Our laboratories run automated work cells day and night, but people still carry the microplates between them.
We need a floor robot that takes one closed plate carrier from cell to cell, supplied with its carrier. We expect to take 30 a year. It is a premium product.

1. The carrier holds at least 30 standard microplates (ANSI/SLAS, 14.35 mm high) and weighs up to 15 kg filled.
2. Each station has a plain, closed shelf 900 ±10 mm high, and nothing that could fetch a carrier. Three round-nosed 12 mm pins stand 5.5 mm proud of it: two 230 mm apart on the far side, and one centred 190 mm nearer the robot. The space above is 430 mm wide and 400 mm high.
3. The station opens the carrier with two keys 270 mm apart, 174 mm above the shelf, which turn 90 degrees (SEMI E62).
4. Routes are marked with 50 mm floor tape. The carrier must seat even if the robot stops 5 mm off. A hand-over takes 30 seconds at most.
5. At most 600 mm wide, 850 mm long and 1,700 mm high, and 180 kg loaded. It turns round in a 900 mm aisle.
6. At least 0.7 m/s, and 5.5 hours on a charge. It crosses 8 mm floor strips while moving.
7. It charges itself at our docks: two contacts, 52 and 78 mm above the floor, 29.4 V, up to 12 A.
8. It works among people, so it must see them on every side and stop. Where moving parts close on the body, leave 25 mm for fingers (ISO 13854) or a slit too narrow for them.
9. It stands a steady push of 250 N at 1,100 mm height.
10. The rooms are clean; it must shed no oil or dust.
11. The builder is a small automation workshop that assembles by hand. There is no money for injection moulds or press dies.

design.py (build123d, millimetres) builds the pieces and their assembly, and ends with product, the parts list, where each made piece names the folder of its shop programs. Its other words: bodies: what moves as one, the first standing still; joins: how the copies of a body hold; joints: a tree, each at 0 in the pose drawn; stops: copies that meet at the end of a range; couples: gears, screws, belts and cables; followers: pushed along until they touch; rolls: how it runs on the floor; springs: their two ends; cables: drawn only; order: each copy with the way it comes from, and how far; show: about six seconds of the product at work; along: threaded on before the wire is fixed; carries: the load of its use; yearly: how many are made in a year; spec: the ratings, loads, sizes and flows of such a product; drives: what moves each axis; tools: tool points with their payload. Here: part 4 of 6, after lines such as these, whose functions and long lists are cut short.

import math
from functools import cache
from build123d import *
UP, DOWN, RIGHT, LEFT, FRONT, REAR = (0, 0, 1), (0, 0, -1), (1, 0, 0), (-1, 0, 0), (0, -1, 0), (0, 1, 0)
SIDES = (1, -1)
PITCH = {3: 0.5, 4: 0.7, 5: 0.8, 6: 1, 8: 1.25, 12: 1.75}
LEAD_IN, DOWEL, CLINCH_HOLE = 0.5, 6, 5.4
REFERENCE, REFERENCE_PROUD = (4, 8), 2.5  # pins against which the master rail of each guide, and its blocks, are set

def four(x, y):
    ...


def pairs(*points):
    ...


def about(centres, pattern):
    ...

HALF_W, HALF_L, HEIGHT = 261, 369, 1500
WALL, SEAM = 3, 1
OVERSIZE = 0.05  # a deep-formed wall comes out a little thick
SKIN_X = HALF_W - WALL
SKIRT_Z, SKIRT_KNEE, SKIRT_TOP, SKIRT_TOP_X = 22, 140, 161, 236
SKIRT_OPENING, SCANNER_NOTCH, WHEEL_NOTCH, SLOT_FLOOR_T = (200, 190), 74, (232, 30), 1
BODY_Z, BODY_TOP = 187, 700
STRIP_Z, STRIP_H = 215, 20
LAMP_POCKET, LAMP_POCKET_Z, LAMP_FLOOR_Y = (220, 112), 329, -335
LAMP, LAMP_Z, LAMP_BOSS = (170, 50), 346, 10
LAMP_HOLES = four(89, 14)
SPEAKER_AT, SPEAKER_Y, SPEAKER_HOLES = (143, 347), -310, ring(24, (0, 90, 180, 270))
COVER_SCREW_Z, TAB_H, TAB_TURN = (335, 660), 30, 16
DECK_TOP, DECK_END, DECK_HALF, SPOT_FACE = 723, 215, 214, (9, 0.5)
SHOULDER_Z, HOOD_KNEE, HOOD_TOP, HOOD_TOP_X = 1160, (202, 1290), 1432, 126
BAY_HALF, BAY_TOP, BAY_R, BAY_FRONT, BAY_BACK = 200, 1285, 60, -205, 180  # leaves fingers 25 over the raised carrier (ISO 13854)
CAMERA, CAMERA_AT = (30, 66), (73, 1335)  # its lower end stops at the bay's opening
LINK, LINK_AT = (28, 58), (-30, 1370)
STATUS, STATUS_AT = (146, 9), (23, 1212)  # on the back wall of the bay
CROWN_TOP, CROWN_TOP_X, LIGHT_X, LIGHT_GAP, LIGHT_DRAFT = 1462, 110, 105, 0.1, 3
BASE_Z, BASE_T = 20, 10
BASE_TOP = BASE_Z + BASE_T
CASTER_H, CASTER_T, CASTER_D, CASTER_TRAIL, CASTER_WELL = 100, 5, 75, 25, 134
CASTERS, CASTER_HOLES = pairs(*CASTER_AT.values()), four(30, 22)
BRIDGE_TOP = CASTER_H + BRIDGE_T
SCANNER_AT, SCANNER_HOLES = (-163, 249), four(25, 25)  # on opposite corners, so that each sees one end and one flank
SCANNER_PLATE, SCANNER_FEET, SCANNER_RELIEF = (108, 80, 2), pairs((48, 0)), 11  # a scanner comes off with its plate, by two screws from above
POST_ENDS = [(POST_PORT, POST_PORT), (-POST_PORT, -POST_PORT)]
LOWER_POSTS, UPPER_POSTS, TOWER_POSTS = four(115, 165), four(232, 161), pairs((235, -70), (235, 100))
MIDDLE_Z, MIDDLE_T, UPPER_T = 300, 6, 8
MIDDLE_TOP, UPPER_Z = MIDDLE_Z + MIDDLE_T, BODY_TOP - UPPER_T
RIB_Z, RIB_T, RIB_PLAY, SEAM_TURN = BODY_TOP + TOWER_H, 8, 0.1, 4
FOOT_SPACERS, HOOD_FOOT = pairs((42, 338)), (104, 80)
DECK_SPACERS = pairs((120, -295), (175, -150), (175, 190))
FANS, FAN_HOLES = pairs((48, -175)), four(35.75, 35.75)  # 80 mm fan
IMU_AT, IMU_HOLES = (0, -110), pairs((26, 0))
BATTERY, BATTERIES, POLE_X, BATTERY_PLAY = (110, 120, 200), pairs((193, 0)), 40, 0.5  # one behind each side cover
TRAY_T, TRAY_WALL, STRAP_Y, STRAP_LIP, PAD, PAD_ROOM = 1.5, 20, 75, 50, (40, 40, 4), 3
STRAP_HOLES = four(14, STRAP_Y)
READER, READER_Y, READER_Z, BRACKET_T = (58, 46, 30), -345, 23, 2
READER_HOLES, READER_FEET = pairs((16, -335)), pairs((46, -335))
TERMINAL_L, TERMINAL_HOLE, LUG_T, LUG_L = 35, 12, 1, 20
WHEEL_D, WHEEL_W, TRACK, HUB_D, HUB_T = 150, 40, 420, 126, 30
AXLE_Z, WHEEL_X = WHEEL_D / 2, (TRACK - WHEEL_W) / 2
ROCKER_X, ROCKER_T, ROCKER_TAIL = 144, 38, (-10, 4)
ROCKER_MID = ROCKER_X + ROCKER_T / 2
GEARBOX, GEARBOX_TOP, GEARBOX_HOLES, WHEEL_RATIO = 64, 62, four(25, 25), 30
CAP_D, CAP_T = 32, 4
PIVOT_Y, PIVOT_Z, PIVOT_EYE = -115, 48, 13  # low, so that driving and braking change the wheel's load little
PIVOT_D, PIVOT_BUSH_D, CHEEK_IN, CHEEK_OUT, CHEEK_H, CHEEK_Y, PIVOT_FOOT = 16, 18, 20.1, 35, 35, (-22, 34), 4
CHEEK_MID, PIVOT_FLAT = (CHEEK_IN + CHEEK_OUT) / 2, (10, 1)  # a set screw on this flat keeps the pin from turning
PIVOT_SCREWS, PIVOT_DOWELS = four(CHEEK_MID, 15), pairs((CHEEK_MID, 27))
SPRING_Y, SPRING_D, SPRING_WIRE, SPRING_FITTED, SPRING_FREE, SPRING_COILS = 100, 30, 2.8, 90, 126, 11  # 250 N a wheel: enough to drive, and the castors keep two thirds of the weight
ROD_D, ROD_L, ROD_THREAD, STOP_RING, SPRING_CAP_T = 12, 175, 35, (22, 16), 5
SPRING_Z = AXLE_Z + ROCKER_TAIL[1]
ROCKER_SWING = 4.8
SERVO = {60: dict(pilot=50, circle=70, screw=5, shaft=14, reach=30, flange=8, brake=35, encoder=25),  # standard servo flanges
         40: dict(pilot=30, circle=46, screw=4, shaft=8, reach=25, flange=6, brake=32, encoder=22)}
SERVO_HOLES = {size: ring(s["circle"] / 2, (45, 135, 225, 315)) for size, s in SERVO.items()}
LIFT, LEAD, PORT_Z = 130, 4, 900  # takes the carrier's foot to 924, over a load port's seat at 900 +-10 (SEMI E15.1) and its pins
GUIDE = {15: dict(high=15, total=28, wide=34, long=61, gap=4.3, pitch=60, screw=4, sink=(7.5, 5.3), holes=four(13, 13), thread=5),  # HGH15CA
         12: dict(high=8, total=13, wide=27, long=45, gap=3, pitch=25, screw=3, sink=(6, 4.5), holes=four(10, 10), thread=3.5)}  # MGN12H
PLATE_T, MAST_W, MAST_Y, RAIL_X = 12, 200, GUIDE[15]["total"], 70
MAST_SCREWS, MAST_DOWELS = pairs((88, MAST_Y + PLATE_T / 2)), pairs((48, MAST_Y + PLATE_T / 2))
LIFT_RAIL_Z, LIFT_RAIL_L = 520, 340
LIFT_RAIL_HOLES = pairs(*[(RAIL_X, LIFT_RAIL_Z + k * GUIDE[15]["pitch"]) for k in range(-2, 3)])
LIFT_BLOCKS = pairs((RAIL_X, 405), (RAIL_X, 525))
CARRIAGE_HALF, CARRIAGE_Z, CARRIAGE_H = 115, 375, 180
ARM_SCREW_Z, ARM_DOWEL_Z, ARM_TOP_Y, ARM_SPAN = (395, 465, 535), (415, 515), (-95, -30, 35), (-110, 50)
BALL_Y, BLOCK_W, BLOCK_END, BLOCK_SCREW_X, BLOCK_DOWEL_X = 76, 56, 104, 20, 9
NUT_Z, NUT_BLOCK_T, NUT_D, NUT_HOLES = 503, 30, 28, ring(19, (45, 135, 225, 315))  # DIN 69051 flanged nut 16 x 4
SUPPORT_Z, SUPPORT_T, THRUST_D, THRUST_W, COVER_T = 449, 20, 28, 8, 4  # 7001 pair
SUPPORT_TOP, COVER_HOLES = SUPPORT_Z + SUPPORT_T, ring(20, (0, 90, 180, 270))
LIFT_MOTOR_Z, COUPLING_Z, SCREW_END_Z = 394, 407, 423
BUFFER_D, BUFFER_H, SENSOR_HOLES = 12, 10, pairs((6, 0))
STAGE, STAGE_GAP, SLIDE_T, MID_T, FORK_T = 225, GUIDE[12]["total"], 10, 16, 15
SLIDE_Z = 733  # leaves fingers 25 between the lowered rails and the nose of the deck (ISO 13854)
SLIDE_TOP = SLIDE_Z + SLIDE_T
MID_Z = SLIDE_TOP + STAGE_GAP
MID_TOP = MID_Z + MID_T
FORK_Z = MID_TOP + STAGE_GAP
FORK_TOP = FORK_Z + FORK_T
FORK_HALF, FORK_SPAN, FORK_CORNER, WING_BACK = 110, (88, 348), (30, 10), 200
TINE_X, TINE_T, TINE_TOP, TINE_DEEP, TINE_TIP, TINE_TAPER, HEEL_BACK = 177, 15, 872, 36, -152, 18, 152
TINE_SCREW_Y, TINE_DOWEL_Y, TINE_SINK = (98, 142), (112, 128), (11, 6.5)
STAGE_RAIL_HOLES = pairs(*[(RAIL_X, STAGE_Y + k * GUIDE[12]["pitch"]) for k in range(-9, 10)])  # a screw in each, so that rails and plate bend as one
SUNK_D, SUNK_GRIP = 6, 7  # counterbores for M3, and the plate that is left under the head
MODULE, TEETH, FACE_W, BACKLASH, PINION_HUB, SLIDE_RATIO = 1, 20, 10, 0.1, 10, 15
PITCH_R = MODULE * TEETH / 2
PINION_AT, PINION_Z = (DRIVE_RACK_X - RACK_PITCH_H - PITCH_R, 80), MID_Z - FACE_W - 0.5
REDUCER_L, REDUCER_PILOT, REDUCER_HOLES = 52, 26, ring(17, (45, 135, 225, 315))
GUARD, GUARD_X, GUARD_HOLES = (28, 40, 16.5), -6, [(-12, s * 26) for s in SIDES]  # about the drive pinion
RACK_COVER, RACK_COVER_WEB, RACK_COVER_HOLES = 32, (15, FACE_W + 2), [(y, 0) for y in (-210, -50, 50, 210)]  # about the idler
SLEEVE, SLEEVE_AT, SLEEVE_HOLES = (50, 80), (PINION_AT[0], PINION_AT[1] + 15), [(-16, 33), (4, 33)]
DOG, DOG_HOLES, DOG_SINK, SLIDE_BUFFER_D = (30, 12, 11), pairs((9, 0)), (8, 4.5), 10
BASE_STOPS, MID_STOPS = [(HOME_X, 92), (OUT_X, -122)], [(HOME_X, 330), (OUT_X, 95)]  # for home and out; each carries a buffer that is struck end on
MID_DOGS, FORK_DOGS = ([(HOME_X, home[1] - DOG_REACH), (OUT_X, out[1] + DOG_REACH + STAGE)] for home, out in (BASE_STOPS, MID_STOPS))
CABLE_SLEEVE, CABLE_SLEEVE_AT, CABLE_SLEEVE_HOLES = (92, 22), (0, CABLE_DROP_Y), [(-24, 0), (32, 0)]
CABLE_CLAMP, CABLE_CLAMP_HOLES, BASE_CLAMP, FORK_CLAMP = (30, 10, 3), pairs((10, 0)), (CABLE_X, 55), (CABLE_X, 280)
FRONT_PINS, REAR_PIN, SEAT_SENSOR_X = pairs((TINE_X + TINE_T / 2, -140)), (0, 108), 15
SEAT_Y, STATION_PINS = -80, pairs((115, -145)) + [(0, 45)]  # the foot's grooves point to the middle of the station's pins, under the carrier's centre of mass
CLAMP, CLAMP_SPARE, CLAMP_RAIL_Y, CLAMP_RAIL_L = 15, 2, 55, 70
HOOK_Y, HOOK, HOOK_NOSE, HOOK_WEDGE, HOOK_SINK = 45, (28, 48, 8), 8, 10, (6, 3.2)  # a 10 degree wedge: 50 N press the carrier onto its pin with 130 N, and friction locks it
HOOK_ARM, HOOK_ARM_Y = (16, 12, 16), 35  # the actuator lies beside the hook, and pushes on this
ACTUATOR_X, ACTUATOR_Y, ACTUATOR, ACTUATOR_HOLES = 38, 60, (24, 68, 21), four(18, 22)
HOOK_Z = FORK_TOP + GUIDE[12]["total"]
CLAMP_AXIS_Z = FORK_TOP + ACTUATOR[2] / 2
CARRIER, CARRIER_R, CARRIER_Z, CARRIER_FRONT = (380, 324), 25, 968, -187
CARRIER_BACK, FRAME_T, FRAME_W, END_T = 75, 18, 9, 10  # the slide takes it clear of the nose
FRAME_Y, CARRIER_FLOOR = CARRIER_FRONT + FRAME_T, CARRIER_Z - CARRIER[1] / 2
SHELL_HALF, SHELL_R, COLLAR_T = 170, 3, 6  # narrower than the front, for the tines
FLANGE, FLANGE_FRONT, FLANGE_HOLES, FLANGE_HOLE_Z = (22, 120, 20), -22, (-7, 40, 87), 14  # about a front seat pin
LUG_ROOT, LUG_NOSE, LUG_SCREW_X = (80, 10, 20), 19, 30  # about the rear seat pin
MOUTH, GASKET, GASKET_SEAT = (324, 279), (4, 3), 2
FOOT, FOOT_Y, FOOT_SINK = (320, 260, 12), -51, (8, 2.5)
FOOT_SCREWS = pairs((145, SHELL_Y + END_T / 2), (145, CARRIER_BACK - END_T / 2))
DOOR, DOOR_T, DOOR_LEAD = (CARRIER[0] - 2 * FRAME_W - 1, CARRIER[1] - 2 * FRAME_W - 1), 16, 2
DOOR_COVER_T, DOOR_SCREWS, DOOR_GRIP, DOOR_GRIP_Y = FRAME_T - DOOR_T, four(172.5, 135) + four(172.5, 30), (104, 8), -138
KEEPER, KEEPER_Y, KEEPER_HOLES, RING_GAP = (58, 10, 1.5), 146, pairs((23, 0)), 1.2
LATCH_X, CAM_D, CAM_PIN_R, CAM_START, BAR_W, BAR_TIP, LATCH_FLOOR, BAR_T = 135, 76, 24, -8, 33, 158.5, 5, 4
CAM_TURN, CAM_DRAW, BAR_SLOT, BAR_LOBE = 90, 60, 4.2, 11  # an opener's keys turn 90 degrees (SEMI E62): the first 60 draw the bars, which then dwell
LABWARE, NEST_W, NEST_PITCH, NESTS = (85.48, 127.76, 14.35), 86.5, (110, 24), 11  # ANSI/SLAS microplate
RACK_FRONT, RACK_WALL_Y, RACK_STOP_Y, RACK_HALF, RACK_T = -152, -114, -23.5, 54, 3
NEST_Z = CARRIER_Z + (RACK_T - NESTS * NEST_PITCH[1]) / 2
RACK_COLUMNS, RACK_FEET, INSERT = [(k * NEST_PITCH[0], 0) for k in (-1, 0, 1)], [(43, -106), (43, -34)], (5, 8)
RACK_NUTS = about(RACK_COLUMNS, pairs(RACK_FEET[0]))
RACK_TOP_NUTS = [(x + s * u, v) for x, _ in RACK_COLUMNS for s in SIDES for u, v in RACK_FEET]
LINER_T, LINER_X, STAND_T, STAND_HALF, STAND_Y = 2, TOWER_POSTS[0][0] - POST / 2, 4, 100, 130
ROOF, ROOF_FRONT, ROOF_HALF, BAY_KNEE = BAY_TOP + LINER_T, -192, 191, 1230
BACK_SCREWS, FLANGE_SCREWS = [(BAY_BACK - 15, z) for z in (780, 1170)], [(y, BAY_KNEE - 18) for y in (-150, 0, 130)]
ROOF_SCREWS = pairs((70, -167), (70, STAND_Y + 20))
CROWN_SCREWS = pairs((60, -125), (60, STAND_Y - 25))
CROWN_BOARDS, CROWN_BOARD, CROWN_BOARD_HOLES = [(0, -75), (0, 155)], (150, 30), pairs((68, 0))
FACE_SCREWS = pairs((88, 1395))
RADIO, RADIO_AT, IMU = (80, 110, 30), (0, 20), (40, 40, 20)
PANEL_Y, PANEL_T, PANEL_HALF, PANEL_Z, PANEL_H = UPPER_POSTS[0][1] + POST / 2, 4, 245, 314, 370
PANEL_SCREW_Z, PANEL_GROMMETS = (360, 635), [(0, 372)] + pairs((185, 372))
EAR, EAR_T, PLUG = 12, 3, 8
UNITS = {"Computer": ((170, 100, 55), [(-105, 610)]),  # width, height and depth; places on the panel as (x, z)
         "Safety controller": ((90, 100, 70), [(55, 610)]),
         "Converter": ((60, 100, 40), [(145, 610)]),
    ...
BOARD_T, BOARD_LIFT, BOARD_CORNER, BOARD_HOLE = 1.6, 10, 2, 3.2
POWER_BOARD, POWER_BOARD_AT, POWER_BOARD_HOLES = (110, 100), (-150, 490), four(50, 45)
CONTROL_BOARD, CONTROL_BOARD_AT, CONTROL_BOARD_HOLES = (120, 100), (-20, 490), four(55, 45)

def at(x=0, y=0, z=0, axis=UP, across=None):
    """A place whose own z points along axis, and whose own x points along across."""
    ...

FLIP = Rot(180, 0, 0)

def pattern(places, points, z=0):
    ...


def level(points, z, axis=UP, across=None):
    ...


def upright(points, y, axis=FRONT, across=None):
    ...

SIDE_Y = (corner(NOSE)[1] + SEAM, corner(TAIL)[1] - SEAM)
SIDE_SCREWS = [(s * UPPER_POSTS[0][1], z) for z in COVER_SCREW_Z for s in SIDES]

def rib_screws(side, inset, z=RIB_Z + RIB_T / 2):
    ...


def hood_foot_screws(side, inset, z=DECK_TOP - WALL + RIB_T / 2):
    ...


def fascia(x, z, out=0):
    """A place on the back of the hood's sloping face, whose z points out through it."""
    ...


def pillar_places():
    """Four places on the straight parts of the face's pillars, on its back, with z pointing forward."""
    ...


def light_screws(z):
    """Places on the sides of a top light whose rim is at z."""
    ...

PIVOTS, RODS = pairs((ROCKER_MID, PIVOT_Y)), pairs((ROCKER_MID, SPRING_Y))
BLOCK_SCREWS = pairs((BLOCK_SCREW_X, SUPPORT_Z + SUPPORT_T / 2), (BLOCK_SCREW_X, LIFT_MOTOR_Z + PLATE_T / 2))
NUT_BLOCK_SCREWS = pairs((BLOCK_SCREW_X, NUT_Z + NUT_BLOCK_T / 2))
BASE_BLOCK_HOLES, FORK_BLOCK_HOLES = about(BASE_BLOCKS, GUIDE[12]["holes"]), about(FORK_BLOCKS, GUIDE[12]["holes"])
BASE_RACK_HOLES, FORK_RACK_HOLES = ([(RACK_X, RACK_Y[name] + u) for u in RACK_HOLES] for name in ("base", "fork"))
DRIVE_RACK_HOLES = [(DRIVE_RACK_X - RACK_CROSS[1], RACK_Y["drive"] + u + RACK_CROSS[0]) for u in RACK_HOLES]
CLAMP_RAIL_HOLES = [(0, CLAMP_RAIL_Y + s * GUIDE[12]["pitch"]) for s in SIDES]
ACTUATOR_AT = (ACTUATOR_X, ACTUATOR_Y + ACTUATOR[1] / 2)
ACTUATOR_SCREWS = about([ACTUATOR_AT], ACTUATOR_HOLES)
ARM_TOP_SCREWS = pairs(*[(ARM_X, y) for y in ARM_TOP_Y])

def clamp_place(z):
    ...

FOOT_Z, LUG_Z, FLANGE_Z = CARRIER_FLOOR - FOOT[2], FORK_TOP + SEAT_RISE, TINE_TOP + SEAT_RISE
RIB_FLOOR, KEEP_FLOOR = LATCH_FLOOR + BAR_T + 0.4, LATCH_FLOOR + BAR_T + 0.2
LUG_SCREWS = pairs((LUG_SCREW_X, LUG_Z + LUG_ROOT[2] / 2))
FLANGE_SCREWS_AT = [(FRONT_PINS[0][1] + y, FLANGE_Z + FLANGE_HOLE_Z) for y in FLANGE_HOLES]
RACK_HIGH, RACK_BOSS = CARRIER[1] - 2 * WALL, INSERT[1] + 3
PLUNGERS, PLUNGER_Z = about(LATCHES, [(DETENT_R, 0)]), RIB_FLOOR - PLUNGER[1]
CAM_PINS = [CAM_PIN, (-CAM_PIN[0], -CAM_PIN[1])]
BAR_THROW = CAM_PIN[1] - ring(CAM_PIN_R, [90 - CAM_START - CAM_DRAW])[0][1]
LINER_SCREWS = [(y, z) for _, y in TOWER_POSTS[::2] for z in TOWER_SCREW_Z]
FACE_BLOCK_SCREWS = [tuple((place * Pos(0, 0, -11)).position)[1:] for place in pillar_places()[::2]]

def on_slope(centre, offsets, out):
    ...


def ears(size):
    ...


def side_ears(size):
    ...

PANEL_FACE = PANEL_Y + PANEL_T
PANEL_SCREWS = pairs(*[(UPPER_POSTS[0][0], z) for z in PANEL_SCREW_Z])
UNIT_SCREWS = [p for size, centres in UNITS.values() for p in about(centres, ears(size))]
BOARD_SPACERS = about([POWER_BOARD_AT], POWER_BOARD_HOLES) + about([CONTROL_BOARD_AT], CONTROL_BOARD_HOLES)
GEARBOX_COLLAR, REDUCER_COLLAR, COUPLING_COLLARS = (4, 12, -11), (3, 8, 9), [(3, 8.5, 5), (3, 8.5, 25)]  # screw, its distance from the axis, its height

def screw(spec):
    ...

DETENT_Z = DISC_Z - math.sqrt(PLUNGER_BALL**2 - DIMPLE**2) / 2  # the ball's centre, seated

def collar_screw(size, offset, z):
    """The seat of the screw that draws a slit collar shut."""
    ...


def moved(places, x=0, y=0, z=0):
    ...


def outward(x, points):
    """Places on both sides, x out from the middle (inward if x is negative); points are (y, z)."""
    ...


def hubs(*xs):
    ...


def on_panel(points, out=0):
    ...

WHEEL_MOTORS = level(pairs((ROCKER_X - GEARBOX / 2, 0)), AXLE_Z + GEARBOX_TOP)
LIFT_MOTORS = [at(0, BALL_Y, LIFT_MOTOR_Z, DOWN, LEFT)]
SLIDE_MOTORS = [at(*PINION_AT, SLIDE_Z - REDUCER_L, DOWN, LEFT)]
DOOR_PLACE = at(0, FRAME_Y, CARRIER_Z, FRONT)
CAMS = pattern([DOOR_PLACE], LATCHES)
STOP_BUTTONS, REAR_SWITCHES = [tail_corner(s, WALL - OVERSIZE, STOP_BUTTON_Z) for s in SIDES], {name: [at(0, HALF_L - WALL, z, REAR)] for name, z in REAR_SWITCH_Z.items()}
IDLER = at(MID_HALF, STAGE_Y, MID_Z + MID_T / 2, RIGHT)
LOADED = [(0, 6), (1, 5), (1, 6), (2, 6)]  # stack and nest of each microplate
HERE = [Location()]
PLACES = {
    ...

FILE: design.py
    "Pinion guard": [at(*PINION_AT, SLIDE_TOP)], "Motor sleeve": [at(*SLEEVE_AT, SLIDE_Z)], "Cable sleeve": [at(*CABLE_SLEEVE_AT, SLIDE_Z)], "Cable clamp": [at(*BASE_CLAMP, SLIDE_TOP), at(*FORK_CLAMP, FORK_Z, DOWN)],
    "Stop dog": level(BASE_STOPS, SLIDE_TOP) + level(MID_DOGS, MID_Z, DOWN) + level(MID_STOPS, MID_TOP) + level(FORK_DOGS, FORK_Z, DOWN),
    "Slide buffer": [at(x, y + way[1] * DOG[1] / 2, z + DOG[2] / 2, way) for stops, z in ((BASE_STOPS, SLIDE_TOP), (MID_STOPS, MID_TOP)) for (x, y), way in zip(stops, (FRONT, REAR))],
    "Seat pin": level(FRONT_PINS, TINE_TOP) + level([REAR_PIN], FORK_TOP),
    "Clamp rail": [clamp_place(FORK_TOP) * at(0, CLAMP_RAIL_Y, 0, UP, REAR)], "Clamp block": [clamp_place(FORK_TOP) * at(0, HOOK_Y, 0, UP, REAR)], "Hook": [clamp_place(HOOK_Z) * at(0, HOOK_Y)],
    "Actuator case": [clamp_place(FORK_TOP) * at(*ACTUATOR_AT)], "Actuator rod": [clamp_place(CLAMP_AXIS_Z) * at(ACTUATOR_X, HOOK_ARM_Y + HOOK_ARM[1] / 2, 0, REAR)],

    "Carrier frame": [DOOR_PLACE], "Carrier collar": moved([DOOR_PLACE], z=-END_T - COLLAR_T), "Carrier back": [at(0, CARRIER_BACK, CARRIER_Z, FRONT)],
    "Carrier shell": [at(z=CARRIER_FLOOR)], "Carrier foot": [at(z=FOOT_Z)], "Gasket": moved([DOOR_PLACE], z=-GASKET_SEAT),
    "Carrier flange": level(pairs((SHELL_HALF + FLANGE[0] / 2, FRONT_PINS[0][1])), FLANGE_Z), "Carrier lug": level([REAR_PIN], LUG_Z),
    "Plate rack": [at(x, y, CARRIER_Z) * Rot(0, turn, 0) for x, y in RACK_COLUMNS for turn in (0, 180)],
    "Rack nut": level(RACK_NUTS, CARRIER_FLOOR + WALL, DOWN), "Rack top nut": level(RACK_TOP_NUTS, CARRIER_FLOOR + WALL + RACK_HIGH),
    "Microplate": [at(RACK_COLUMNS[k][0], RACK_STOP_Y - 0.2 - LABWARE[1] / 2, NEST_Z + row * NEST_PITCH[1]) for k, row in LOADED],
    "Door": [DOOR_PLACE], "Bar keeper": pattern([DOOR_PLACE], four(LATCH_X, KEEPER_Y), RIB_FLOOR),
    "Door cover": moved([DOOR_PLACE], z=DOOR_T), "Plunger body": pattern([DOOR_PLACE], PLUNGERS, PLUNGER_Z), "Plunger ball": pattern([DOOR_PLACE], PLUNGERS, DETENT_Z),
    "Latch cam": CAMS, "Latch ring": moved(CAMS, z=LATCH_FLOOR + RING_GAP / 2), "Latch washer": [cam * FLIP for cam in CAMS],
    "Latch pin": pattern(CAMS, CAM_PINS, LATCH_FLOOR + 1), "Latch bar": [cam * Pos(0, 0, LATCH_FLOOR + 0.1) * Rot(0, 0, turn) for cam in CAMS for turn in (0, 180)],

    "Panel": [at(0, PANEL_FACE, PANEL_Z, FRONT)], "Panel grommet": upright(PANEL_GROMMETS, PANEL_Y, REAR), "Board spacer": on_panel(BOARD_SPACERS),
    **{name: on_panel(centres) for name, (_, centres) in UNITS.items()},
    "Power board": on_panel([POWER_BOARD_AT], BOARD_LIFT), "Control board": on_panel([CONTROL_BOARD_AT], BOARD_LIFT),

    "Liner": [at(x, 0, 0, RIGHT) for x in (LINER_X - LINER_T, -LINER_X)], "Bay roof": HERE, "Roof nut": outward(LINER_X + LINER_T, FLANGE_SCREWS),
    "Bay back": HERE, "Back nut": outward(2 * LINER_T - LINER_X, BACK_SCREWS), "Fascia plate": HERE, "Crown stand": HERE,
    "Radio": [at(*RADIO_AT, ROOF)], "Radio nut": level(about([RADIO_AT], ears(RADIO)), BAY_TOP, DOWN),
    "Depth camera": [fascia(*CAMERA_AT, -STAND_T)], "Optical link": [fascia(*LINK_AT, -STAND_T)], "Status bar": upright([STATUS_AT], BAY_BACK - LINER_T),
    "Hood face": HERE, "Face block": pillar_places(), "Right hood": HERE, "Left hood": HERE, "Hood rib": [at(z=RIB_Z)], "Hood foot": [at(z=DECK_TOP - WALL)],
    "Stop button": STOP_BUTTONS, **REAR_SWITCHES, "Switch nut": moved(STOP_BUTTONS, z=-WALL - 5.75) + moved([place for place, in REAR_SWITCHES.values()], z=-WALL - 5.3),
    "Crown": [at(z=HOOD_TOP)], "Crown board": [at(*centre, HOOD_TOP + WALL + 16, UP, way) for centre, way in zip(CROWN_BOARDS, (RIGHT, LEFT))], "Top light": [at(z=CROWN_TOP + LIGHT_GAP)],
    "Front slot floor": [at(z=SKIRT_TOP)], "Rear slot floor": [at(z=SKIRT_TOP)],
    "Deck cover": HERE, "Front skirt": HERE, "Rear skirt": HERE, "Front cover": HERE, "Rear cover": HERE,
    "Right lens": HERE, "Left lens": HERE, "Slot lens": HERE, "Right lamp": HERE, "Left lamp": HERE, "Slot lamp": HERE,
    "Side cover": [at(x, 0, 0, RIGHT) for x in (SKIN_X - WALL, -SKIN_X)], "Side bumper": [at(x, sum(SIDE_Y) / 2, STRIP_Z, RIGHT) for x in (SKIN_X, -HALF_W)],
    "Front tab": [Pos(0, 0, z) * Rot(0, turn, 0) for turn in (0, 180) for z in COVER_SCREW_Z], "Rear tab": [Pos(0, 0, z) * Rot(0, turn, 0) for turn in (0, 180) for z in COVER_SCREW_Z],
    "Front bumper": HERE, "Rear bumper": HERE, "Bezel": HERE, "Lamp lens": [at(0, LAMP_FLOOR_Y, LAMP_Z, FRONT)],
    "Lamp board": [at(0, LAMP_FLOOR_Y + WALL + LAMP_BOSS + BOARD_T, LAMP_Z, FRONT)], "Speaker": upright([SPEAKER_AT], SPEAKER_Y, REAR),
}

RAIL_GRIP = {size: g["high"] - g["sink"][1] for size, g in GUIDE.items()}
SCREWS = {  # the standard, and the place of each head
    "Pillar screw": ("ISO4762 M8x90", moved(PLACES["Pillar washer"], z=1.6)),
    "Caster screw": ("ISO4762 M8x12", level(about(CASTERS, CASTER_HOLES), CASTER_H - CASTER_T, DOWN)),
    "Bridge screw": ("ISO4762 M6x20", level(about(LOWER_POSTS, POST_ENDS), CASTER_H, DOWN)),
    "Middle deck screw": ("ISO4762 M6x20", level(about(LOWER_POSTS, POST_ENDS), MIDDLE_TOP)),
    "Post screw": ("ISO4762 M6x20", level(about(UPPER_POSTS, POST_ENDS) + MAST_SCREWS, MIDDLE_Z, DOWN)),
    "Upper deck screw": ("ISO4762 M6x20", level(about(UPPER_POSTS, POST_ENDS), BODY_TOP)),
    "Mast top screw": ("ISO10642 M6x20", level(MAST_SCREWS, BODY_TOP)),
    "Tower screw": ("ISO4762 M6x20", level(about(TOWER_POSTS, POST_ENDS), UPPER_Z, DOWN)),
    "Scanner screw": ("ISO7380 M5x10", [p * FLIP for p in pattern(PLACES["Scanner plate"], SCANNER_HOLES)]),
    "Scanner plate screw": ("ISO4762 M5x8", pattern(PLACES["Scanner plate"], SCANNER_FEET, SCANNER_PLATE[2])),
    "Strap screw": ("ISO4762 M5x8", level(about(BATTERIES, STRAP_HOLES), MIDDLE_TOP + 2 * TRAY_T)),
    "Reader screw": ("ISO7380 M4x8", level(READER_HOLES, READER_Z + READER[2] + BRACKET_T) + level(READER_FEET, BASE_TOP + BRACKET_T)),
    "Contact screw": ("ISO4762 M5x30", moved(PLACES["Contact washer"], z=1)),
    "Terminal screw": ("ISO4762 M5x10", moved(PLACES["Terminal washer"], z=1.2)),
    "Contact block screw": ("ISO4762 M6x70", moved(PLACES["Contact block washer"], z=1.6)),
    "Fan screw": ("ISO4762 M4x35", level(about(FANS, FAN_HOLES), MIDDLE_TOP + 30)),
    "Inertial sensor screw": ("ISO4762 M4x8", level(about([IMU_AT], IMU_HOLES), MIDDLE_TOP + EAR_T)),
    "Pivot screw": ("ISO4762 M6x45", level(about(PIVOTS, PIVOT_SCREWS), BASE_TOP + CHEEK_H)),
    "Pivot set screw": ("ISO4026 M6x10", level(pairs((ROCKER_MID - CHEEK_MID, PIVOT_Y)), PIVOT_Z + PIVOT_D / 2 - PIVOT_FLAT[1] + 10)),
    "Rod screw": ("ISO10642 M8x20", level(RODS, BASE_Z, DOWN)),
    "End screw": ("ISO4762 M8x16", moved(PLACES["End cap"], z=CAP_T)),
    "Gearbox screw": ("ISO4762 M5x45", pattern(hubs(ROCKER_X), GEARBOX_HOLES, ROCKER_T)),
    "Wheel motor screw": ("ISO4762 M5x16", pattern(WHEEL_MOTORS, SERVO_HOLES[60], SERVO[60]["flange"])),
    "Gearbox collar screw": ("ISO4762 M4x12", [place * collar_screw(*GEARBOX_COLLAR) for place in PLACES["Gearbox input"]]),
    "Coupling screw": ("ISO4762 M3x10", [PLACES["Coupling"][0] * collar_screw(*collar) for collar in COUPLING_COLLARS]),
    "Reducer collar screw": ("ISO4762 M3x10", [PLACES["Reducer input"][0] * collar_screw(*REDUCER_COLLAR)]),
    "Lift rail screw": ("ISO4762 M4x20", upright(LIFT_RAIL_HOLES, MAST_Y - RAIL_GRIP[15])),
    "Lift block screw": ("ISO4762 M4x16", upright(about(LIFT_BLOCKS, GUIDE[15]["holes"]), -PLATE_T)),
    "Arm screw": ("ISO4762 M6x25", outward(CARRIAGE_HALF + PLATE_T, [(-PLATE_T / 2, z) for z in ARM_SCREW_Z])),
    "Nut block screw": ("ISO4762 M6x25", upright(NUT_BLOCK_SCREWS, -PLATE_T)),
    "Bearing block screw": ("ISO4762 M6x25", upright(BLOCK_SCREWS[:2], MAST_Y)),
    "Motor plate screw": ("ISO4762 M6x20", upright(BLOCK_SCREWS[2:], MAST_Y)),
    "Ball nut screw": ("ISO4762 M5x20", level(about([(0, BALL_Y)], NUT_HOLES), NUT_Z - 10, DOWN)),
    "Bearing cover screw": ("ISO4762 M4x10", pattern(PLACES["Bearing cover"], COVER_HOLES, COVER_T)),
    "Lift motor screw": ("ISO4762 M4x16", pattern(LIFT_MOTORS, SERVO_HOLES[40], SERVO[40]["flange"])),
    "Sensor screw": ("ISO4762 M3x10", pattern(PLACES["Sensor"] + PLACES["Seat sensor"], SENSOR_HOLES, 4)),
    "Slide base screw": ("ISO4762 M6x25", level(ARM_TOP_SCREWS, SLIDE_TOP)),
    "Stage rail screw": ("ISO4762 M3x10", level(STAGE_RAIL_HOLES, MID_Z - RAIL_GRIP[12], DOWN) + level(STAGE_RAIL_HOLES, MID_TOP + RAIL_GRIP[12])),
    "Stage block screw": ("ISO4762 M3x10", level(BASE_BLOCK_HOLES, SLIDE_TOP - SUNK_GRIP, DOWN) + level(FORK_BLOCK_HOLES, FORK_Z + SUNK_GRIP)),
    "Rack screw": ("ISO4762 M3x12", level(BASE_RACK_HOLES, SLIDE_TOP - SUNK_GRIP, DOWN) + level(DRIVE_RACK_HOLES, MID_Z + SUNK_GRIP) + level(FORK_RACK_HOLES, FORK_Z + SUNK_GRIP)),
    "Dog screw": ("ISO4762 M4x12", pattern(PLACES["Stop dog"], DOG_HOLES, DOG[2] - DOG_SINK[1])),
    "Tine screw": ("ISO4762 M6x20", outward(TINE_X + TINE_T - TINE_SINK[1], [(y, FORK_Z + FORK_T / 2) for y in TINE_SCREW_Y])),
    "Rack cover screw": ("ISO7380 M4x25", pattern([IDLER], RACK_COVER_HOLES, RACK_COVER_WEB[1] + WALL)),
    "Sleeve screw": ("TAPPING 2.9x19", level(about([SLEEVE_AT], SLEEVE_HOLES), SLIDE_TOP) + level(about([CABLE_SLEEVE_AT], CABLE_SLEEVE_HOLES), SLIDE_Z + SUNK_GRIP)),
    "Cable clamp screw": ("ISO7380 M3x8", pattern(PLACES["Cable clamp"], CABLE_CLAMP_HOLES, CABLE_CLAMP[2])),
    "Reducer screw": ("ISO7380 M4x16", level(about([PINION_AT], REDUCER_HOLES), SLIDE_TOP)),
    "Slide motor screw": ("ISO4762 M4x12", pattern(SLIDE_MOTORS, SERVO_HOLES[40], SERVO[40]["flange"])),
    "Pinion set screw": ("ISO4026 M4x5", [at(PINION_AT[0] - 8.5, PINION_AT[1], PINION_Z - PINION_HUB / 2, LEFT)]),
    "Guard screw": ("ISO4762 M3x10", pattern(PLACES["Pinion guard"], GUARD_HOLES, WALL)),
    "Clamp rail screw": ("ISO4762 M3x10", pattern([clamp_place(FORK_TOP)], CLAMP_RAIL_HOLES, RAIL_GRIP[12])),
    "Hook screw": ("ISO4762 M3x8", pattern(PLACES["Hook"], GUIDE[12]["holes"], HOOK[2] - HOOK_SINK[1])),

    "Actuator screw": ("ISO4762 M3x10", pattern([clamp_place(FORK_TOP)], ACTUATOR_SCREWS, EAR_T)),
    "Flange screw": ("ISO7380 M4x16", outward(WALL - SHELL_HALF, FLANGE_SCREWS_AT)),
    "Carrier lug screw": ("ISO4762 M4x20", upright(LUG_SCREWS, CARRIER_BACK + LUG_ROOT[1], REAR)),
    "Foot screw": ("ISO7380 M4x25", level(FOOT_SCREWS, FOOT_Z + FOOT_SINK[1], DOWN)),
    "Plate rack screw": ("ISO7380 M4x20", level(RACK_NUTS, FOOT_Z + FOOT_SINK[1], DOWN)),
    "Rack top screw": ("ISO10642 M4x10", level(RACK_TOP_NUTS, CARRIER_FLOOR + CARRIER[1])),
    "Keeper screw": ("TAPPING 2.9x9.5", pattern(PLACES["Bar keeper"], KEEPER_HOLES, KEEPER[2])),
    "Door screw": ("TAPPING 2.9x9.5", pattern(PLACES["Door cover"], DOOR_SCREWS, DOOR_COVER_T)),
    "Latch screw": ("ISO7380 M3x8", moved(PLACES["Latch washer"], z=1)),
    "Panel screw": ("ISO4762 M4x10", on_panel(PANEL_SCREWS)),
    "Unit screw": ("ISO4762 M4x8", on_panel(UNIT_SCREWS, EAR_T)),
    "Board screw": ("ISO4762 M3x6", on_panel(BOARD_SPACERS, BOARD_LIFT + BOARD_T)),
    "Liner screw": ("ISO7380 M4x8", outward(LINER_T - LINER_X, LINER_SCREWS) + outward(LINER_T - LINER_X, FLANGE_SCREWS)),
    "Back screw": ("ISO7380 M4x8", outward(LINER_X, BACK_SCREWS)),
    "Roof screw": ("ISO7380 M4x6", level(ROOF_SCREWS, BAY_TOP, DOWN)),
    "Radio screw": ("ISO4762 M4x8", level(about([RADIO_AT], ears(RADIO)), ROOF + EAR_T)),
    "Camera screw": ("ISO4762 M3x6", [p * FLIP for size, centre in ((CAMERA, CAMERA_AT), (LINK, LINK_AT)) for p in on_slope(centre, side_ears(size), -STAND_T - EAR_T)]),
    "Face block screw": ("ISO7380 M4x12", outward(LINER_T - LINER_X, FACE_BLOCK_SCREWS)),
    "Face screw": ("ISO7380 M4x8", [fascia(x, z, WALL) for x, z in FACE_SCREWS]),
    "Hood screw": ("ISO7380 M4x8", outward(SKIN_X + OVERSIZE, LINER_SCREWS)),
    "Tail screw": ("ISO7380 M4x12", [place for s in SIDES for place in rib_screws(s, WALL - OVERSIZE) + hood_foot_screws(s, WALL - OVERSIZE)]),
    "Rib screw": ("ISO4762 M6x20", level(about(TOWER_POSTS, POST_ENDS), RIB_Z + RIB_T)),
    "Hood foot screw": ("ISO4762 M4x16", level(FOOT_SPACERS, DECK_TOP - WALL + RIB_T)),
    "Crown screw": ("ISO7380 M4x8", level(CROWN_SCREWS, HOOD_TOP + WALL)),
    "Crown board screw": ("TAPPING 2.9x9.5", pattern(PLACES["Crown board"], CROWN_BOARD_HOLES, BOARD_T)),
    "Top light screw": ("TAPPING 2.9x9.5", light_screws(CROWN_TOP + LIGHT_GAP)),
    "Deck cover screw": ("ISO7380 M4x8", level(DECK_SPACERS, DECK_TOP - SPOT_FACE[1])),
    "Skirt screw": ("ISO7380 M4x10", moved(PLACES["Skirt spacer"], z=SKIRT_TOP + SLOT_FLOOR_T - BRIDGE_TOP)),
    "Cover screw": ("ISO7380 M4x12", outward(SKIN_X, SIDE_SCREWS)),
    "Lamp screw": ("TAPPING 2.9x9.5", [p * FLIP for p in pattern(PLACES["Lamp board"], LAMP_HOLES)]),
    "Speaker screw": ("TAPPING 2.9x9.5", pattern(PLACES["Speaker"], SPEAKER_HOLES, 2)),
}
PLACES.update({name: places for name, (_, places) in SCREWS.items()})


def placed(name, piece=None):
    return [place * (piece or screw(SCREWS[name][0])) for place in PLACES[name]]


# ---- Parts list
ALU, SHEET_ALU, STEEL, SHAFT_STEEL, STAINLESS = "aluminium 6061-T6", "aluminium 5052-H32", "mild steel S235", "steel C45", "stainless steel 304"
WHITE, BLACK, GREEN = "#ecebf0 plastic", "#0b0c0d plastic", "#3cf0a0 plastic"
MADE = {  # material and finish: pieces
    (STEEL, "black paint"): ["Base plate", "Bridge", "Front bridge", "Middle deck"],
    ("steel DC01", "zinc steel"): ["Battery tray", "Battery strap", "Reader bracket", "Scanner plate"],
    (STEEL, "zinc steel"): ["Pillar", "Bearing cover"],
    (SHAFT_STEEL, "blackened steel"): ["Axle", "Pivot pin", "End cap", "Inner spacer", "Outer spacer", "Spring rod", "Rack", "Drive pinion", "Idler pinion"],
    ("aluminium 6063-T6", "aluminium"): ["Lower post", "Upper post", "Tower post"],
    (ALU, "aluminium"): ["Upper deck", "Rocker", "Left rocker", "Pivot block", "Wheel hub", "Spring cap", "Mast", "Carriage", "Nut block", "Bearing block", "Motor plate", "Hood rib", "Hood foot"],
    (ALU, "#141416 aluminium"): ["Lift arm", "Slide base", "Middle stage", "Fork", "Right tine", "Left tine", "Stop dog", "Carrier foot", "Carrier flange", "Carrier lug"],
    (SHEET_ALU, "aluminium"): ["Panel", "Fascia plate", "Crown stand"],
    (SHEET_ALU, "black paint"): ["Liner", "Bay roof", "Bay back"],
    (STAINLESS, "stainless steel"): ["Hook", "Bar keeper"],
    ("stainless steel 420", "stainless steel"): ["Seat pin"],
    ("spring steel", "blackened steel"): ["Spring"],
    ("copper", "nickel"): ["Contact bar"],
    ("rubber", "#3a3a3c rubber"): ["Tyre"],  # cast urethane, 90 Shore A
    ("acetal (POM)", BLACK): ["Contact block", "Cable clamp"],
    ("acetal (POM)", "#a69c7e plastic"): ["Latch cam", "Latch bar"],
    ("ABS", WHITE): ["Front skirt", "Rear skirt", "Front cover", "Rear cover", "Side cover", "Front tab", "Rear tab", "Right hood", "Left hood", "Carrier frame"],
    ("ABS", "#e0dad6 plastic"): ["Door"],
    ("ABS", BLACK): ["Hood face", "Face block", "Carrier shell", "Carrier collar", "Carrier back"],
    ("ABS", "#18191d plastic"): ["Deck cover", "Front slot floor", "Rear slot floor"],
    ("PA12", BLACK): ["Pinion guard", "Rack cover", "Motor sleeve", "Cable sleeve"],
    ("PA12", WHITE): ["Plate rack"],
    ("acrylic", "clear"): ["Door cover"],
    ("PA12", "#15151a paint"): ["Bezel"],
    ("PA12", "#3b423f paint"): ["Crown"],
    ("PA12", GREEN): ["Right lens", "Left lens", "Slot lens"],
    ("acrylic", "#7dffc8 plastic"): ["Top light"],
    ("acrylic", "#ffffff plastic"): ["Lamp lens"],
    ("FR4", "green plastic"): ["Power board", "Control board", "Lamp board", "Crown board"],
}


def female(size, places, depth, pitch=None):
    return [{"male": False, "d": size, "pitch": pitch or PITCH[size], "from": list(p.position), "to": list((p * Pos(0, 0, -depth)).position)} for p in places]


def male(size, start, end, pitch=None):
    return [{"male": True, "d": size, "pitch": pitch or PITCH[size], "from": [0, 0, start], "to": [0, 0, end]}]


def collar_threads(*collars):
    return [thread for size, offset, z in collars for thread in female(size, [at(offset, -0.5, z, REAR)], offset)]


def bought(name, material, finish, grams, threads=(), **more):
    return {"bought": name, "material": material, "finish": finish, "grams": grams, **({"threads": threads} if threads else {}), **more}


def spacer(size, length):
    return bought(f"hex spacer M{size} x {length}, male-female", "brass", "nickel", round(0.02 * size**2 * length), male(size, 0, -6) + female(size, [at(z=length)], 2 * size + 1))


def servo(axis, name, *grams):
    parts = zip(("stator", "rotor", "encoder", "brake"), ("aluminium", "steel", "ABS", "steel"), ("black paint", "steel", BLACK, "zinc steel"), grams)
    return {f"{axis} {part}": bought(name, *rest) for part, *rest in parts}


def guide(axis, name, size, rail_grams, block_grams):
    g = GUIDE[size]
    return {f"{axis} rail": bought(name, "steel", "blackened steel" if axis == "Stage" else "steel", rail_grams),
            f"{axis} block": bought(name, "steel", "blackened steel" if axis == "Stage" else "steel", block_grams, female(g["screw"], level(g["holes"], g["total"]), g["thread"]))}


CASTER, GEAR_UNIT = "swivel castor 75 mm, 70 kg, urethane wheel, sealed bearings", "right-angle hypoid gearbox 30:1, 35 N m, hollow 20 mm output with lip seals"
REDUCER, BALL_SCREW = "planetary gearbox 15:1, size 42, 12 N m, sealed", "ball screw 16 x 4 with flanged nut and wipers, machined ends"
THRUST, CLAMP_UNIT = "angular contact ball bearing 7001, sealed, 12 x 28 x 8", "self-locking lead-screw linear actuator 24 V 5 W, 50 N, 17 mm, with end switches and position potentiometer"
DETENT = "smooth-bodied ball plunger 5 x 6, spring force 4 to 8 N"
PROXIMITY = "flat inductive proximity sensor 24 V 0.2 W, 3 mm on all metals, "
BUMPER, TAPE = "pressure-sensitive safety edge 20 x 3, self-adhesive", "LED tape 24 V 1.5 W green, self-adhesive"
BOUGHT = {  # screws in the wheels, rockers, lift, slide and latches have a nylon locking patch, which their names leave out
    **{name: {"bought": spec} for name, (spec, _) in SCREWS.items()},
    **{name: {"bought": SCREWS[name][0], "finish": "blackened steel"} for name in ("Liner screw", "Face screw", "Face block screw", "Roof screw", "Deck cover screw", "Skirt screw", "Slide base screw", "Foot screw", "Plate rack screw", "Rack top screw", "Rack screw", "Reducer screw", "Guard screw", "Tine screw", "Rack cover screw")},
    **{name: {"bought": f"ISO2338 {DOWEL}x16"} for name in ("Pivot dowel", "Mast dowel", "Arm dowel", "Carriage dowel", "Block dowel", "Tine dowel")}, "Reference pin": {"bought": "ISO2338 {}x{}".format(*REFERENCE)},
    **{name: {"bought": "CLINCH M4"} for name in ("Back nut", "Roof nut", "Radio nut")}, **{name: {"bought": f"INSERT M4x{INSERT[1]}"} for name in ("Rack nut", "Rack top nut")},
    "Gasket": bought("self-adhesive soft urethane foam gasket 4 x 3, 10 kPa at two thirds of its height", "foam", "#55565a rubber", 4),
    "Plunger body": bought(DETENT, "steel", "stainless steel", 0.4), "Plunger ball": bought(DETENT, "steel", "stainless steel", 0.3),
    "Latch pin": bought("half-length grooved pin ISO 8745 4 x 8", "steel", "stainless steel", 0.8), "Latch ring": {"bought": "ORING 8x1.5"}, "Latch washer": bought("mudguard washer 3.2 x 12 x 1", "steel", "stainless steel", 0.8),
    "Pillar washer": {"bought": "ISO7089 M8"}, "Contact washer": {"bought": "ISO7089 M5"}, "Contact block washer": {"bought": "ISO7089 M6"}, "Preload nut": {"bought": "ISO4035 M12"},
    "Wheel bearing inner": {"bought": "BEARING 6004"}, "Wheel bearing outer": {"bought": "BEARING 6004"},
    "Thrust bearing inner": bought(THRUST, "steel", "steel", 7), "Thrust bearing outer": bought(THRUST, "steel", "steel", 15),
    "Key": bought("parallel key DIN 6885 A 6 x 6 x 22", "steel", "steel", 6), "Circlip": bought("circlip DIN 471 20 x 1.2", "spring steel", "blackened steel", 1.3, flexible=True),
    "Pivot bush": bought("flanged plain bush 16 x 18 x 13", "bronze", "bronze", 8), "Idler bush": bought("plain bush 8 x 10 x 12", "bronze", "bronze", 3),
    "Idler stud": bought("shoulder screw ISO 7379 8 x 12", "steel", "blackened steel", 12, male(6, 0, -9)),
    "Lock nut": bought("bearing lock nut M12 x 1", "steel", "blackened steel", 12, female(12, [at(z=12)], 12, 1)),
    "Coupling": bought("clamping disc coupling 25 x 30, bores 8 and 10, 4 N m", "aluminium", "aluminium", 32, collar_threads(*COUPLING_COLLARS)),
    "Stop ring": bought("urethane buffer ring 22 x 12 x 16", "rubber", "black rubber", 5),
    "Buffer": bought("urethane buffer 12 x 10 with M4 stud", "rubber", "black rubber", 3, male(4, 0, -8)),
    "Slide buffer": bought("urethane buffer 10 x 10 with M4 stud, 90 Shore A, 300 N/mm", "rubber", "black rubber", 2.5, male(4, 0, -8)),
    "Deck grommet": bought("cable grommet for a 44 mm hole in 8 mm", "rubber", "black rubber", 7), "Panel grommet": bought("cable grommet for a 44 mm hole in 4 mm", "rubber", "black rubber", 5),
    "Skirt spacer": spacer(4, SKIRT_TOP - WALL - BRIDGE_TOP), "Deck spacer": spacer(4, DECK_TOP - WALL - BODY_TOP), "Board spacer": spacer(3, BOARD_LIFT),
    "Terminal": spacer(5, TERMINAL_L), "Lug": bought("crimp ring lug M5 for 4 mm2, tinned", "copper", "nickel", 3), "Terminal washer": bought("conical spring washer DIN 6796 5", "steel", "zinc steel", 0.7),
    "Caster plate": bought(CASTER, "steel", "zinc steel", 250), "Caster fork": bought(CASTER, "steel", "zinc steel", 200), "Caster wheel": bought(CASTER, "PA6", "#55565a rubber", 170),
    "Gearbox case": bought(GEAR_UNIT, "steel", "dark grey paint", 1480, female(5, level(GEARBOX_HOLES, 0), 10) + female(5, [at(x, GEARBOX_TOP, z - GEARBOX / 2, REAR) for x, z in SERVO_HOLES[60]], 12)),
    "Gearbox output": bought(GEAR_UNIT, "steel", "steel", 250), "Gearbox input": bought(GEAR_UNIT, "steel", "steel", 120, collar_threads(GEARBOX_COLLAR)),
    **servo("Wheel", "brushless servo motor 24 V 200 W, 0.64 N m, 3000 rpm, with power-off brake and two-channel encoder", 800, 290, 90, 420),
    **servo("Lift", "brushless servo motor 24 V 100 W, 0.32 N m, 3000 rpm, with power-off brake and absolute encoder", 360, 110, 50, 190),
    **servo("Slide", "brushless servo motor 24 V 50 W, 0.16 N m, 3000 rpm, with power-off brake and absolute encoder", 260, 90, 50, 190),
    "Reducer case": bought(REDUCER, "steel", "black paint", 330, female(4, level(REDUCER_HOLES, 0), 8) + female(4, level(SERVO_HOLES[40], -REDUCER_L, DOWN), 10)),
    "Reducer output": bought(REDUCER, "steel", "steel", 38), "Reducer input": bought(REDUCER, "steel", "steel", 42, collar_threads(REDUCER_COLLAR)),
    "Ball screw": bought(BALL_SCREW, "steel", "steel", 335, male(12, SUPPORT_TOP - 2 * THRUST_W - 12 - SCREW_END_Z, SUPPORT_TOP - 2 * THRUST_W - SCREW_END_Z, 1)),
    "Ball nut": bought(BALL_SCREW, "steel", "steel", 200),
    **guide("Lift", "linear guide HGH15CA with wipers, rail 340", 15, 495, 180), **guide("Stage", "miniature linear guide MGN12H with wipers, rail 470", 12, 305, 54),
    **guide("Clamp", "miniature linear guide MGN12H with wipers, rail 70", 12, 45, 54),
    "Actuator case": bought(CLAMP_UNIT, "aluminium", "black paint", 110), "Actuator rod": bought(CLAMP_UNIT, "steel", "stainless steel", 20, male(4, 0, -6)),
    "Sensor": bought(PROXIMITY + "side face", "PBT", BLACK, 6), "Seat sensor": bought(PROXIMITY + "top face", "PBT", BLACK, 6),
    "Battery": bought("lithium-ion battery pack 29.4 V 23.7 Ah with its own 40 A fuse, touch-proof plugs, protection board, thermistor and CAN", "ABS", "#24407a plastic", 5000),
    "Battery pad": bought("self-adhesive foam pad 40 x 40 x 4", "foam", "black rubber", 1),
    "Scanner": bought("safety laser scanner 24 V 6 W, 270 degrees", "aluminium", BLACK, 800, female(5, level(SCANNER_HOLES, 0, DOWN), 10)),
    "Line reader": bought("line and marker reader camera 24 V 3 W", "ABS", BLACK, 160, female(4, level([(x, y - READER_Y) for x, y in READER_HOLES], READER[2]), 8)),
    "Depth camera": bought("depth camera 5 V 2.5 W", "aluminium", "#6d6a62 plastic", 80), "Optical link": bought("optical handover unit 24 V 1.5 W", "ABS", "#48504a plastic", 60),
    "Status bar": bought("LED status bar 24 V 1 W, self-adhesive", "PC", "#777b7a plastic", 6),
    "Inertial sensor": bought("inertial sensor 5 V 0.5 W", "aluminium", "#b3541e paint", 60), "Radio": bought("wireless LAN client 24 V 4 W, fed over its Ethernet lead", "aluminium", "grey paint", 300),
    "Fan": bought("fan 80 mm 24 V 2 W with filter guard", "PBT", BLACK, 110), "Speaker": bought("speaker 8 ohm 3 W", "steel", BLACK, 60),
    "Computer": bought("navigation computer 24 V 45 W with CAN, Ethernet, USB and audio", "aluminium", "dark grey paint", 1300),
    "Safety controller": bought("two-channel safety controller 24 V 5 W with speed monitor for two encoders, and relay outputs", "PC", "#e8c21a plastic", 450),
    "Converter": bought("DC-DC converter 18-36 V to 24 V 150 W", "aluminium", "aluminium", 420),
    "Hold relay": bought("relay module, coil 24 V 0.5 W, one make contact 32 V 10 A", "PBT", "#cfd0cc plastic", 60),
    "Diode module": bought("redundancy diode module 32 V, two inputs of 10 A", "PBT", "#cfd0cc plastic", 70),
    "Contactor": bought("DC contactor 60 A, coil 24 V 3 W, with mirror contact", "PBT", "#cfd0cc plastic", 250),
    "Fuse block": bought("fuse and distribution block 32 V: drives 60 A, 2 x 20 A, 15 A, 7.5 A, charge 2 x 15 A, logic 2 x 10 A, brakes 3 A, with charge relay, dock sensing and brake diodes", "PBT", BLACK, 420),
    "Servo driver": bought("servo driver 18-36 V, 12 A, 30 A peak, with soft start, separate logic supply, safe torque off, CAN and brake output", "aluminium", "#30343c paint", 380),
    "Stop button": bought("emergency stop button 22 mm, two contacts 24 V 3 A, turn to reset", "PA6", "#c0281e plastic", 45, male(22, -1, -16, 1.5)),
    "Reset button": bought("push button 22 mm, one contact 24 V 3 A", "PA6", "#1f5fbf plastic", 30, male(22, -1, -16, 1.5)),
    "Brake button": bought("hold-to-run push button 22 mm, one contact 32 V 3 A", "PA6", BLACK, 30, male(22, -1, -16, 1.5)),
    "Key switch": bought("key switch 22 mm, off - on - start, two poles 32 V 10 A", "zinc", "chrome", 55, male(22, -1, -16, 1.5)),
    "Charge socket": bought("touch-proof charging socket 22 mm, 32 V 15 A", "PA6", BLACK, 25, male(22, -1, -16, 1.5)),
    "Switch nut": bought("panel nut M22 x 1.5", "PA6", BLACK, 2, female(22, [at(z=5)], 5, 1.5)),
    "Front bumper": bought(BUMPER + ", 670 long", "rubber", "#5e1512 rubber", 45), "Rear bumper": bought(BUMPER + ", 720 long", "rubber", "#5e1512 rubber", 48),
    "Side bumper": bought(BUMPER + ", 392 long", "rubber", "#5e1512 rubber", 27),
    "Right lamp": bought(TAPE + ", right lead", "silicone", GREEN, 4), "Left lamp": bought(TAPE + ", left lead", "silicone", GREEN, 4), "Slot lamp": bought(TAPE + ", centre lead", "silicone", GREEN, 4),
    "Microplate": bought("ANSI/SLAS microplate with samples", "PS", "#dfe6ea plastic", 90, prop=True),
}
PIECES = {name: {"folder": name.lower().replace(" ", "_"), "material": material, "finish": finish} for (material, finish), names in MADE.items() for name in names} | BOUGHT
PIECES["Spring rod"]["threads"] = male(ROD_D, ROD_L, ROD_L - ROD_THREAD) + female(8, [at(axis=DOWN)], 14)


# ---- Bodies, joints and order of assembly
def every(*names):
    return [f"{name}-{k + 1}" for name in names for k in range(len(PLACES[name]))]


def some(name, *numbers):
    return [f"{name}-{k}" for k in numbers]


def share(k, shares, *names):
    """The k-th of so many equal shares of the copies of each piece."""
    return [copy for name in names for size in [len(PLACES[name]) // shares] for copy in every(name)[k * size:(k + 1) * size]]


def place_of(copy):
    name, _, number = copy.rpartition("-")
    return PLACES[name][int(number) - 1]


def point(copy, x=0, y=0, z=0):
    return [round(v, 3) for v in (place_of(copy) * Pos(x, y, z)).position]


def axis_of(copy, sign=1):
    return [round(sign * v, 5) + 0.0 for v in Plane(place_of(copy)).z_dir]


def put(copies, way=None, travel=60):
    return {"put": [copies] if isinstance(copies, str) else copies, **({"from": list(way), "travel": travel} if way else {})}


def fit(copies, travel=None, sign=1):
    """Screws, dowels and nuts go in along their own axes."""
    ways = {}
    for copy in copies:
        name = copy.rpartition("-")[0]
        length = travel or float(SCREWS[name][0].split("x")[1]) + 4
        ways.setdefault((tuple(axis_of(copy, sign)), length), []).append(copy)
    return [put(same, way, length) for (way, length), same in ways.items()]


def group(name, *steps):
    return {"group": name, "steps": [s for step in steps for s in (step if isinstance(step, list) else [step])]}


SIDE_NAMES, ROCKERS = ("right", "left"), every("Rocker", "Left rocker")
MOTOR_PARTS = ("stator", "rotor", "brake", "encoder")
BODIES = {"chassis": ["Base plate-1"]}
JOINTS, STOPS, COUPLES, FOLLOWERS, DRIVES, SPRINGS = [], [], [], [], [], []
JOINS = [[copy, "Base plate-1", "press"] for copy in every("Pivot dowel")]


def joint(name, kind, on, copies, where, axis, span=None, **more):
    BODIES[name] = copies
    JOINTS.append({"name": name, "type": kind, "on": on, "moves": name, "at": list(where), "axis": list(axis), **({"range": span} if span else {}), **more})


for k, (s, side) in enumerate(zip(SIDES, SIDE_NAMES)):
    n, rocker, wheel, rotor = k + 1, f"{side} rocker", f"{side} wheel", f"{side} wheel rotor"
    joint(rocker, "hinge", "chassis", [ROCKERS[k]] + share(k, 2, "Pivot bush", "Wheel bearing outer", "Outer spacer", "Gearbox case", "Gearbox screw", "Wheel stator", "Wheel brake", "Wheel encoder", "Wheel motor screw"),
          (*PIVOTS[k], PIVOT_Z), RIGHT, [-ROCKER_SWING, ROCKER_SWING])  # the sprung wheel follows the floor above and below the castors' level
    joint(wheel, "hinge", rocker, share(k, 2, "Wheel hub", "Tyre", "Axle", "Key", "Wheel bearing inner", "Inner spacer", "Circlip", "Gearbox output") + some("End cap", 2 * k + 1) + some("End screw", 2 * k + 1),
          (s * TRACK / 2, 0, AXLE_Z), RIGHT)
    joint(rotor, "hinge", rocker, share(k, 2, "Wheel rotor", "Gearbox input", "Gearbox collar screw"), point(f"Wheel rotor-{n}"), UP)
    COUPLES.append({"follows": rotor, "drive": wheel, "ratio": s * WHEEL_RATIO, "between": [f"Gearbox input-{n}", f"Gearbox output-{n}"], "unit": True})
    DRIVES.append({"joint": wheel, "by": [f"Wheel stator-{n}", f"Wheel rotor-{n}"], "rated": 16, "peak": 32, "speed": 600, "brake": True})  # 0.64 N m x 30 x 0.85
    STOPS += [{"joint": rocker, "at": way * ROCKER_SWING, "between": [ROCKERS[k], f"Stop ring-{2 * k + j}"]} for way, j in ((-1, 1), (1, 2))]
    SPRINGS.append({"copy": f"Spring-{n}", "from": [rocker, [*RODS[k], SPRING_Z]], "to": ["chassis", [*RODS[k], SPRING_Z + SPRING_FITTED]]})
    JOINS += [[f"Tyre-{n}", f"Wheel hub-{n}", "overmould"], [f"Gearbox input-{n}", f"Wheel rotor-{n}", "clamp"], [f"Circlip-{n}", f"Axle-{n}", "snap"]]
    JOINS += [[copy, ROCKERS[k], "press"] for copy in share(k, 2, "Pivot bush")] + [[copy, f"Spring rod-{n}", "press"] for copy in share(k, 2, "Stop ring")]

for n in range(1, 5):
    joint(f"caster {n} swivel", "hinge", "chassis", [f"Caster fork-{n}"], point(f"Caster fork-{n}", z=-12), UP)
    joint(f"caster {n} wheel", "hinge", f"caster {n} swivel", [f"Caster wheel-{n}"], point(f"Caster wheel-{n}"), RIGHT)

CARRIER_PIECES = every("Carrier frame", "Carrier collar", "Carrier back", "Carrier shell", "Carrier foot", "Carrier flange", "Carrier lug", "Gasket", "Plate rack", "Rack nut", "Rack top nut",
                       "Foot screw", "Flange screw", "Carrier lug screw", "Plate rack screw", "Rack top screw", "Microplate")
joint("lift", "slide", "chassis", every("Carriage", "Lift block", "Lift block screw", "Lift arm", "Arm screw", "Arm dowel", "Nut block", "Nut block screw", "Ball nut", "Ball nut screw", "Slide base", "Slide base screw", "Buffer",
                                        "Carriage dowel", "Reducer case", "Reducer screw", "Slide stator", "Slide brake", "Slide encoder", "Slide motor screw", "Pinion guard", "Guard screw", "Motor sleeve", "Cable sleeve", "Sleeve screw")
      + some("Block dowel", 5, 6) + some("Reference pin", 3, 4, 5, 6) + some("Sensor", 3, 4) + some("Sensor screw", 5, 6, 7, 8)
      + share(0, 2, "Stage block", "Stage block screw", "Slide buffer", "Cable clamp", "Cable clamp screw") + share(0, 3, "Rack", "Rack screw") + share(0, 4, "Stop dog", "Dog screw"),
      (0, MAST_Y, LIFT_RAIL_Z), UP, [0, LIFT])
joint("lift screw", "hinge", "chassis", every("Ball screw", "Thrust bearing inner", "Lock nut", "Coupling", "Coupling screw", "Lift rotor"), (0, BALL_Y, SUPPORT_TOP - THRUST_W), UP)
joint("slide", "slide", "lift", every("Middle stage", "Idler stud", "Stage rail", "Stage rail screw", "Rack cover", "Rack cover screw") + share(1, 2, "Slide buffer") + share(1, 3, "Rack", "Rack screw")
      + share(1, 4, "Stop dog", "Dog screw") + share(2, 4, "Stop dog", "Dog screw") + some("Reference pin", 7, 8, 9, 10), (0, 0, MID_Z), FRONT, [0, STAGE])
joint("slide pinion", "hinge", "lift", every("Drive pinion", "Reducer output", "Pinion set screw"), (*PINION_AT, SLIDE_Z), UP)
joint("slide rotor", "hinge", "lift", every("Slide rotor", "Reducer input", "Reducer collar screw"), point("Slide rotor-1"), UP)
joint("idler", "hinge", "slide", every("Idler pinion", "Idler bush"), point("Idler pinion-1", z=FACE_W / 2), RIGHT)
joint("fork", "slide", "slide", every("Fork", "Right tine", "Left tine", "Tine dowel", "Tine screw", "Seat pin", "Seat sensor", "Clamp rail", "Clamp rail screw", "Actuator case", "Actuator screw")
      + share(1, 2, "Stage block", "Stage block screw", "Cable clamp", "Cable clamp screw") + share(2, 3, "Rack", "Rack screw") + share(3, 4, "Stop dog", "Dog screw")
      + some("Sensor screw", 9, 10) + some("Reference pin", 11, 12), (0, sum(FORK_SPAN) / 2, FORK_Z), FRONT, [0, STAGE])
joint("clamp", "slide", "fork", every("Hook", "Hook screw", "Clamp block", "Actuator rod"), point("Hook-1"), LEFT, [0, CLAMP])
joint("carrier", "slide", "fork", CARRIER_PIECES, (0, SEAT_Y, FOOT_Z), UP, [0, 30], lifts_off=True, after={"slide": STAGE, "clamp": CLAMP})
joint("door", "slide", "carrier", every("Door", "Door cover", "Door screw", "Plunger body", "Bar keeper", "Keeper screw", "Latch ring"), (0, FRAME_Y, CARRIER_Z), FRONT, [0, 40], comes_out=True, after={"latch 1": CAM_TURN, "latch 2": CAM_TURN})
for n in (1, 2):
    pins = share(n - 1, 2, "Latch pin")
    joint(f"latch {n}", "hinge", "door", share(n - 1, 2, "Latch cam", "Latch washer", "Latch screw") + pins, point(f"Latch cam-{n}", z=LATCH_FLOOR), REAR, [0, CAM_TURN], holds_by=[f"Plunger ball-{n}", f"Latch cam-{n}"])
    joint(f"detent {n}", "slide", "door", [f"Plunger ball-{n}"], point(f"Plunger ball-{n}"), FRONT, [-0.8, 0])
    FOLLOWERS.append({"joint": f"detent {n}", "between": [f"Plunger ball-{n}", f"Latch cam-{n}"], "toward": 1})
    for pin, bar, way in zip(pins, share(n - 1, 2, "Latch bar"), (DOWN, UP)):
        joint(bar.lower().replace("-", " "), "slide", "door", [bar], point(bar, y=80), way, [-0.3, round(BAR_THROW + 0.1, 1)])
        FOLLOWERS.append({"joint": bar.lower().replace("-", " "), "between": [bar, pin], "pushed": True})
        JOINS.append([pin, f"Latch cam-{n}", "press"])

PER_DEGREE = PITCH_R * math.pi / 180
COUPLES += [{"follows": "lift screw", "drive": "lift", "ratio": -360 / LEAD, "between": ["Ball screw-1", "Ball nut-1"], "unit": True},
            {"follows": "slide pinion", "drive": "slide", "ratio": -1 / PER_DEGREE, "between": ["Drive pinion-1", "Rack-2"]},
            {"follows": "slide rotor", "drive": "slide pinion", "ratio": SLIDE_RATIO, "between": ["Reducer input-1", "Reducer output-1"], "unit": True},
            {"follows": "idler", "drive": "slide", "ratio": 1 / PER_DEGREE, "between": ["Idler pinion-1", "Rack-1"]},
            {"follows": "fork", "drive": "idler", "ratio": PER_DEGREE, "between": ["Rack-3", "Idler pinion-1"]}]
DRIVES += [{"joint": "lift", "by": ["Lift stator-1", "Lift rotor-1"], "rated": 450, "peak": 900, "speed": 30, "brake": True},  # 0.32 N m x 2 pi x 0.9 / 4 mm
           {"joint": "slide", "by": ["Slide stator-1", "Slide rotor-1"], "rated": 215, "peak": 280, "speed": 75, "brake": True},  # 0.16 N m x 15 x 0.9 / 10 mm; the fork has half the force, 140 N at most, at twice the speed; the 0.32 N m brake holds it with 240 N
           {"joint": "clamp", "by": ["Actuator case-1", "Actuator rod-1"], "rated": 50, "peak": 70, "speed": 20, "brake": True}]
STOPS += [{"joint": name, "at": value, "between": pair} for name, value, *pair in [
    ("lift", 0, "Buffer-1", "Mast-1"), ("lift", LIFT, "Buffer-2", "Mast-1"), ("slide", 0, "Stop dog-3", "Slide buffer-1"), ("slide", STAGE, "Stop dog-4", "Slide buffer-2"),
    ("fork", 0, "Stop dog-7", "Slide buffer-3"), ("fork", STAGE, "Stop dog-8", "Slide buffer-4"), ("clamp", 0, "Hook-1", "Carrier lug-1"), ("clamp", CLAMP, "Actuator rod-1", "Actuator case-1")]]
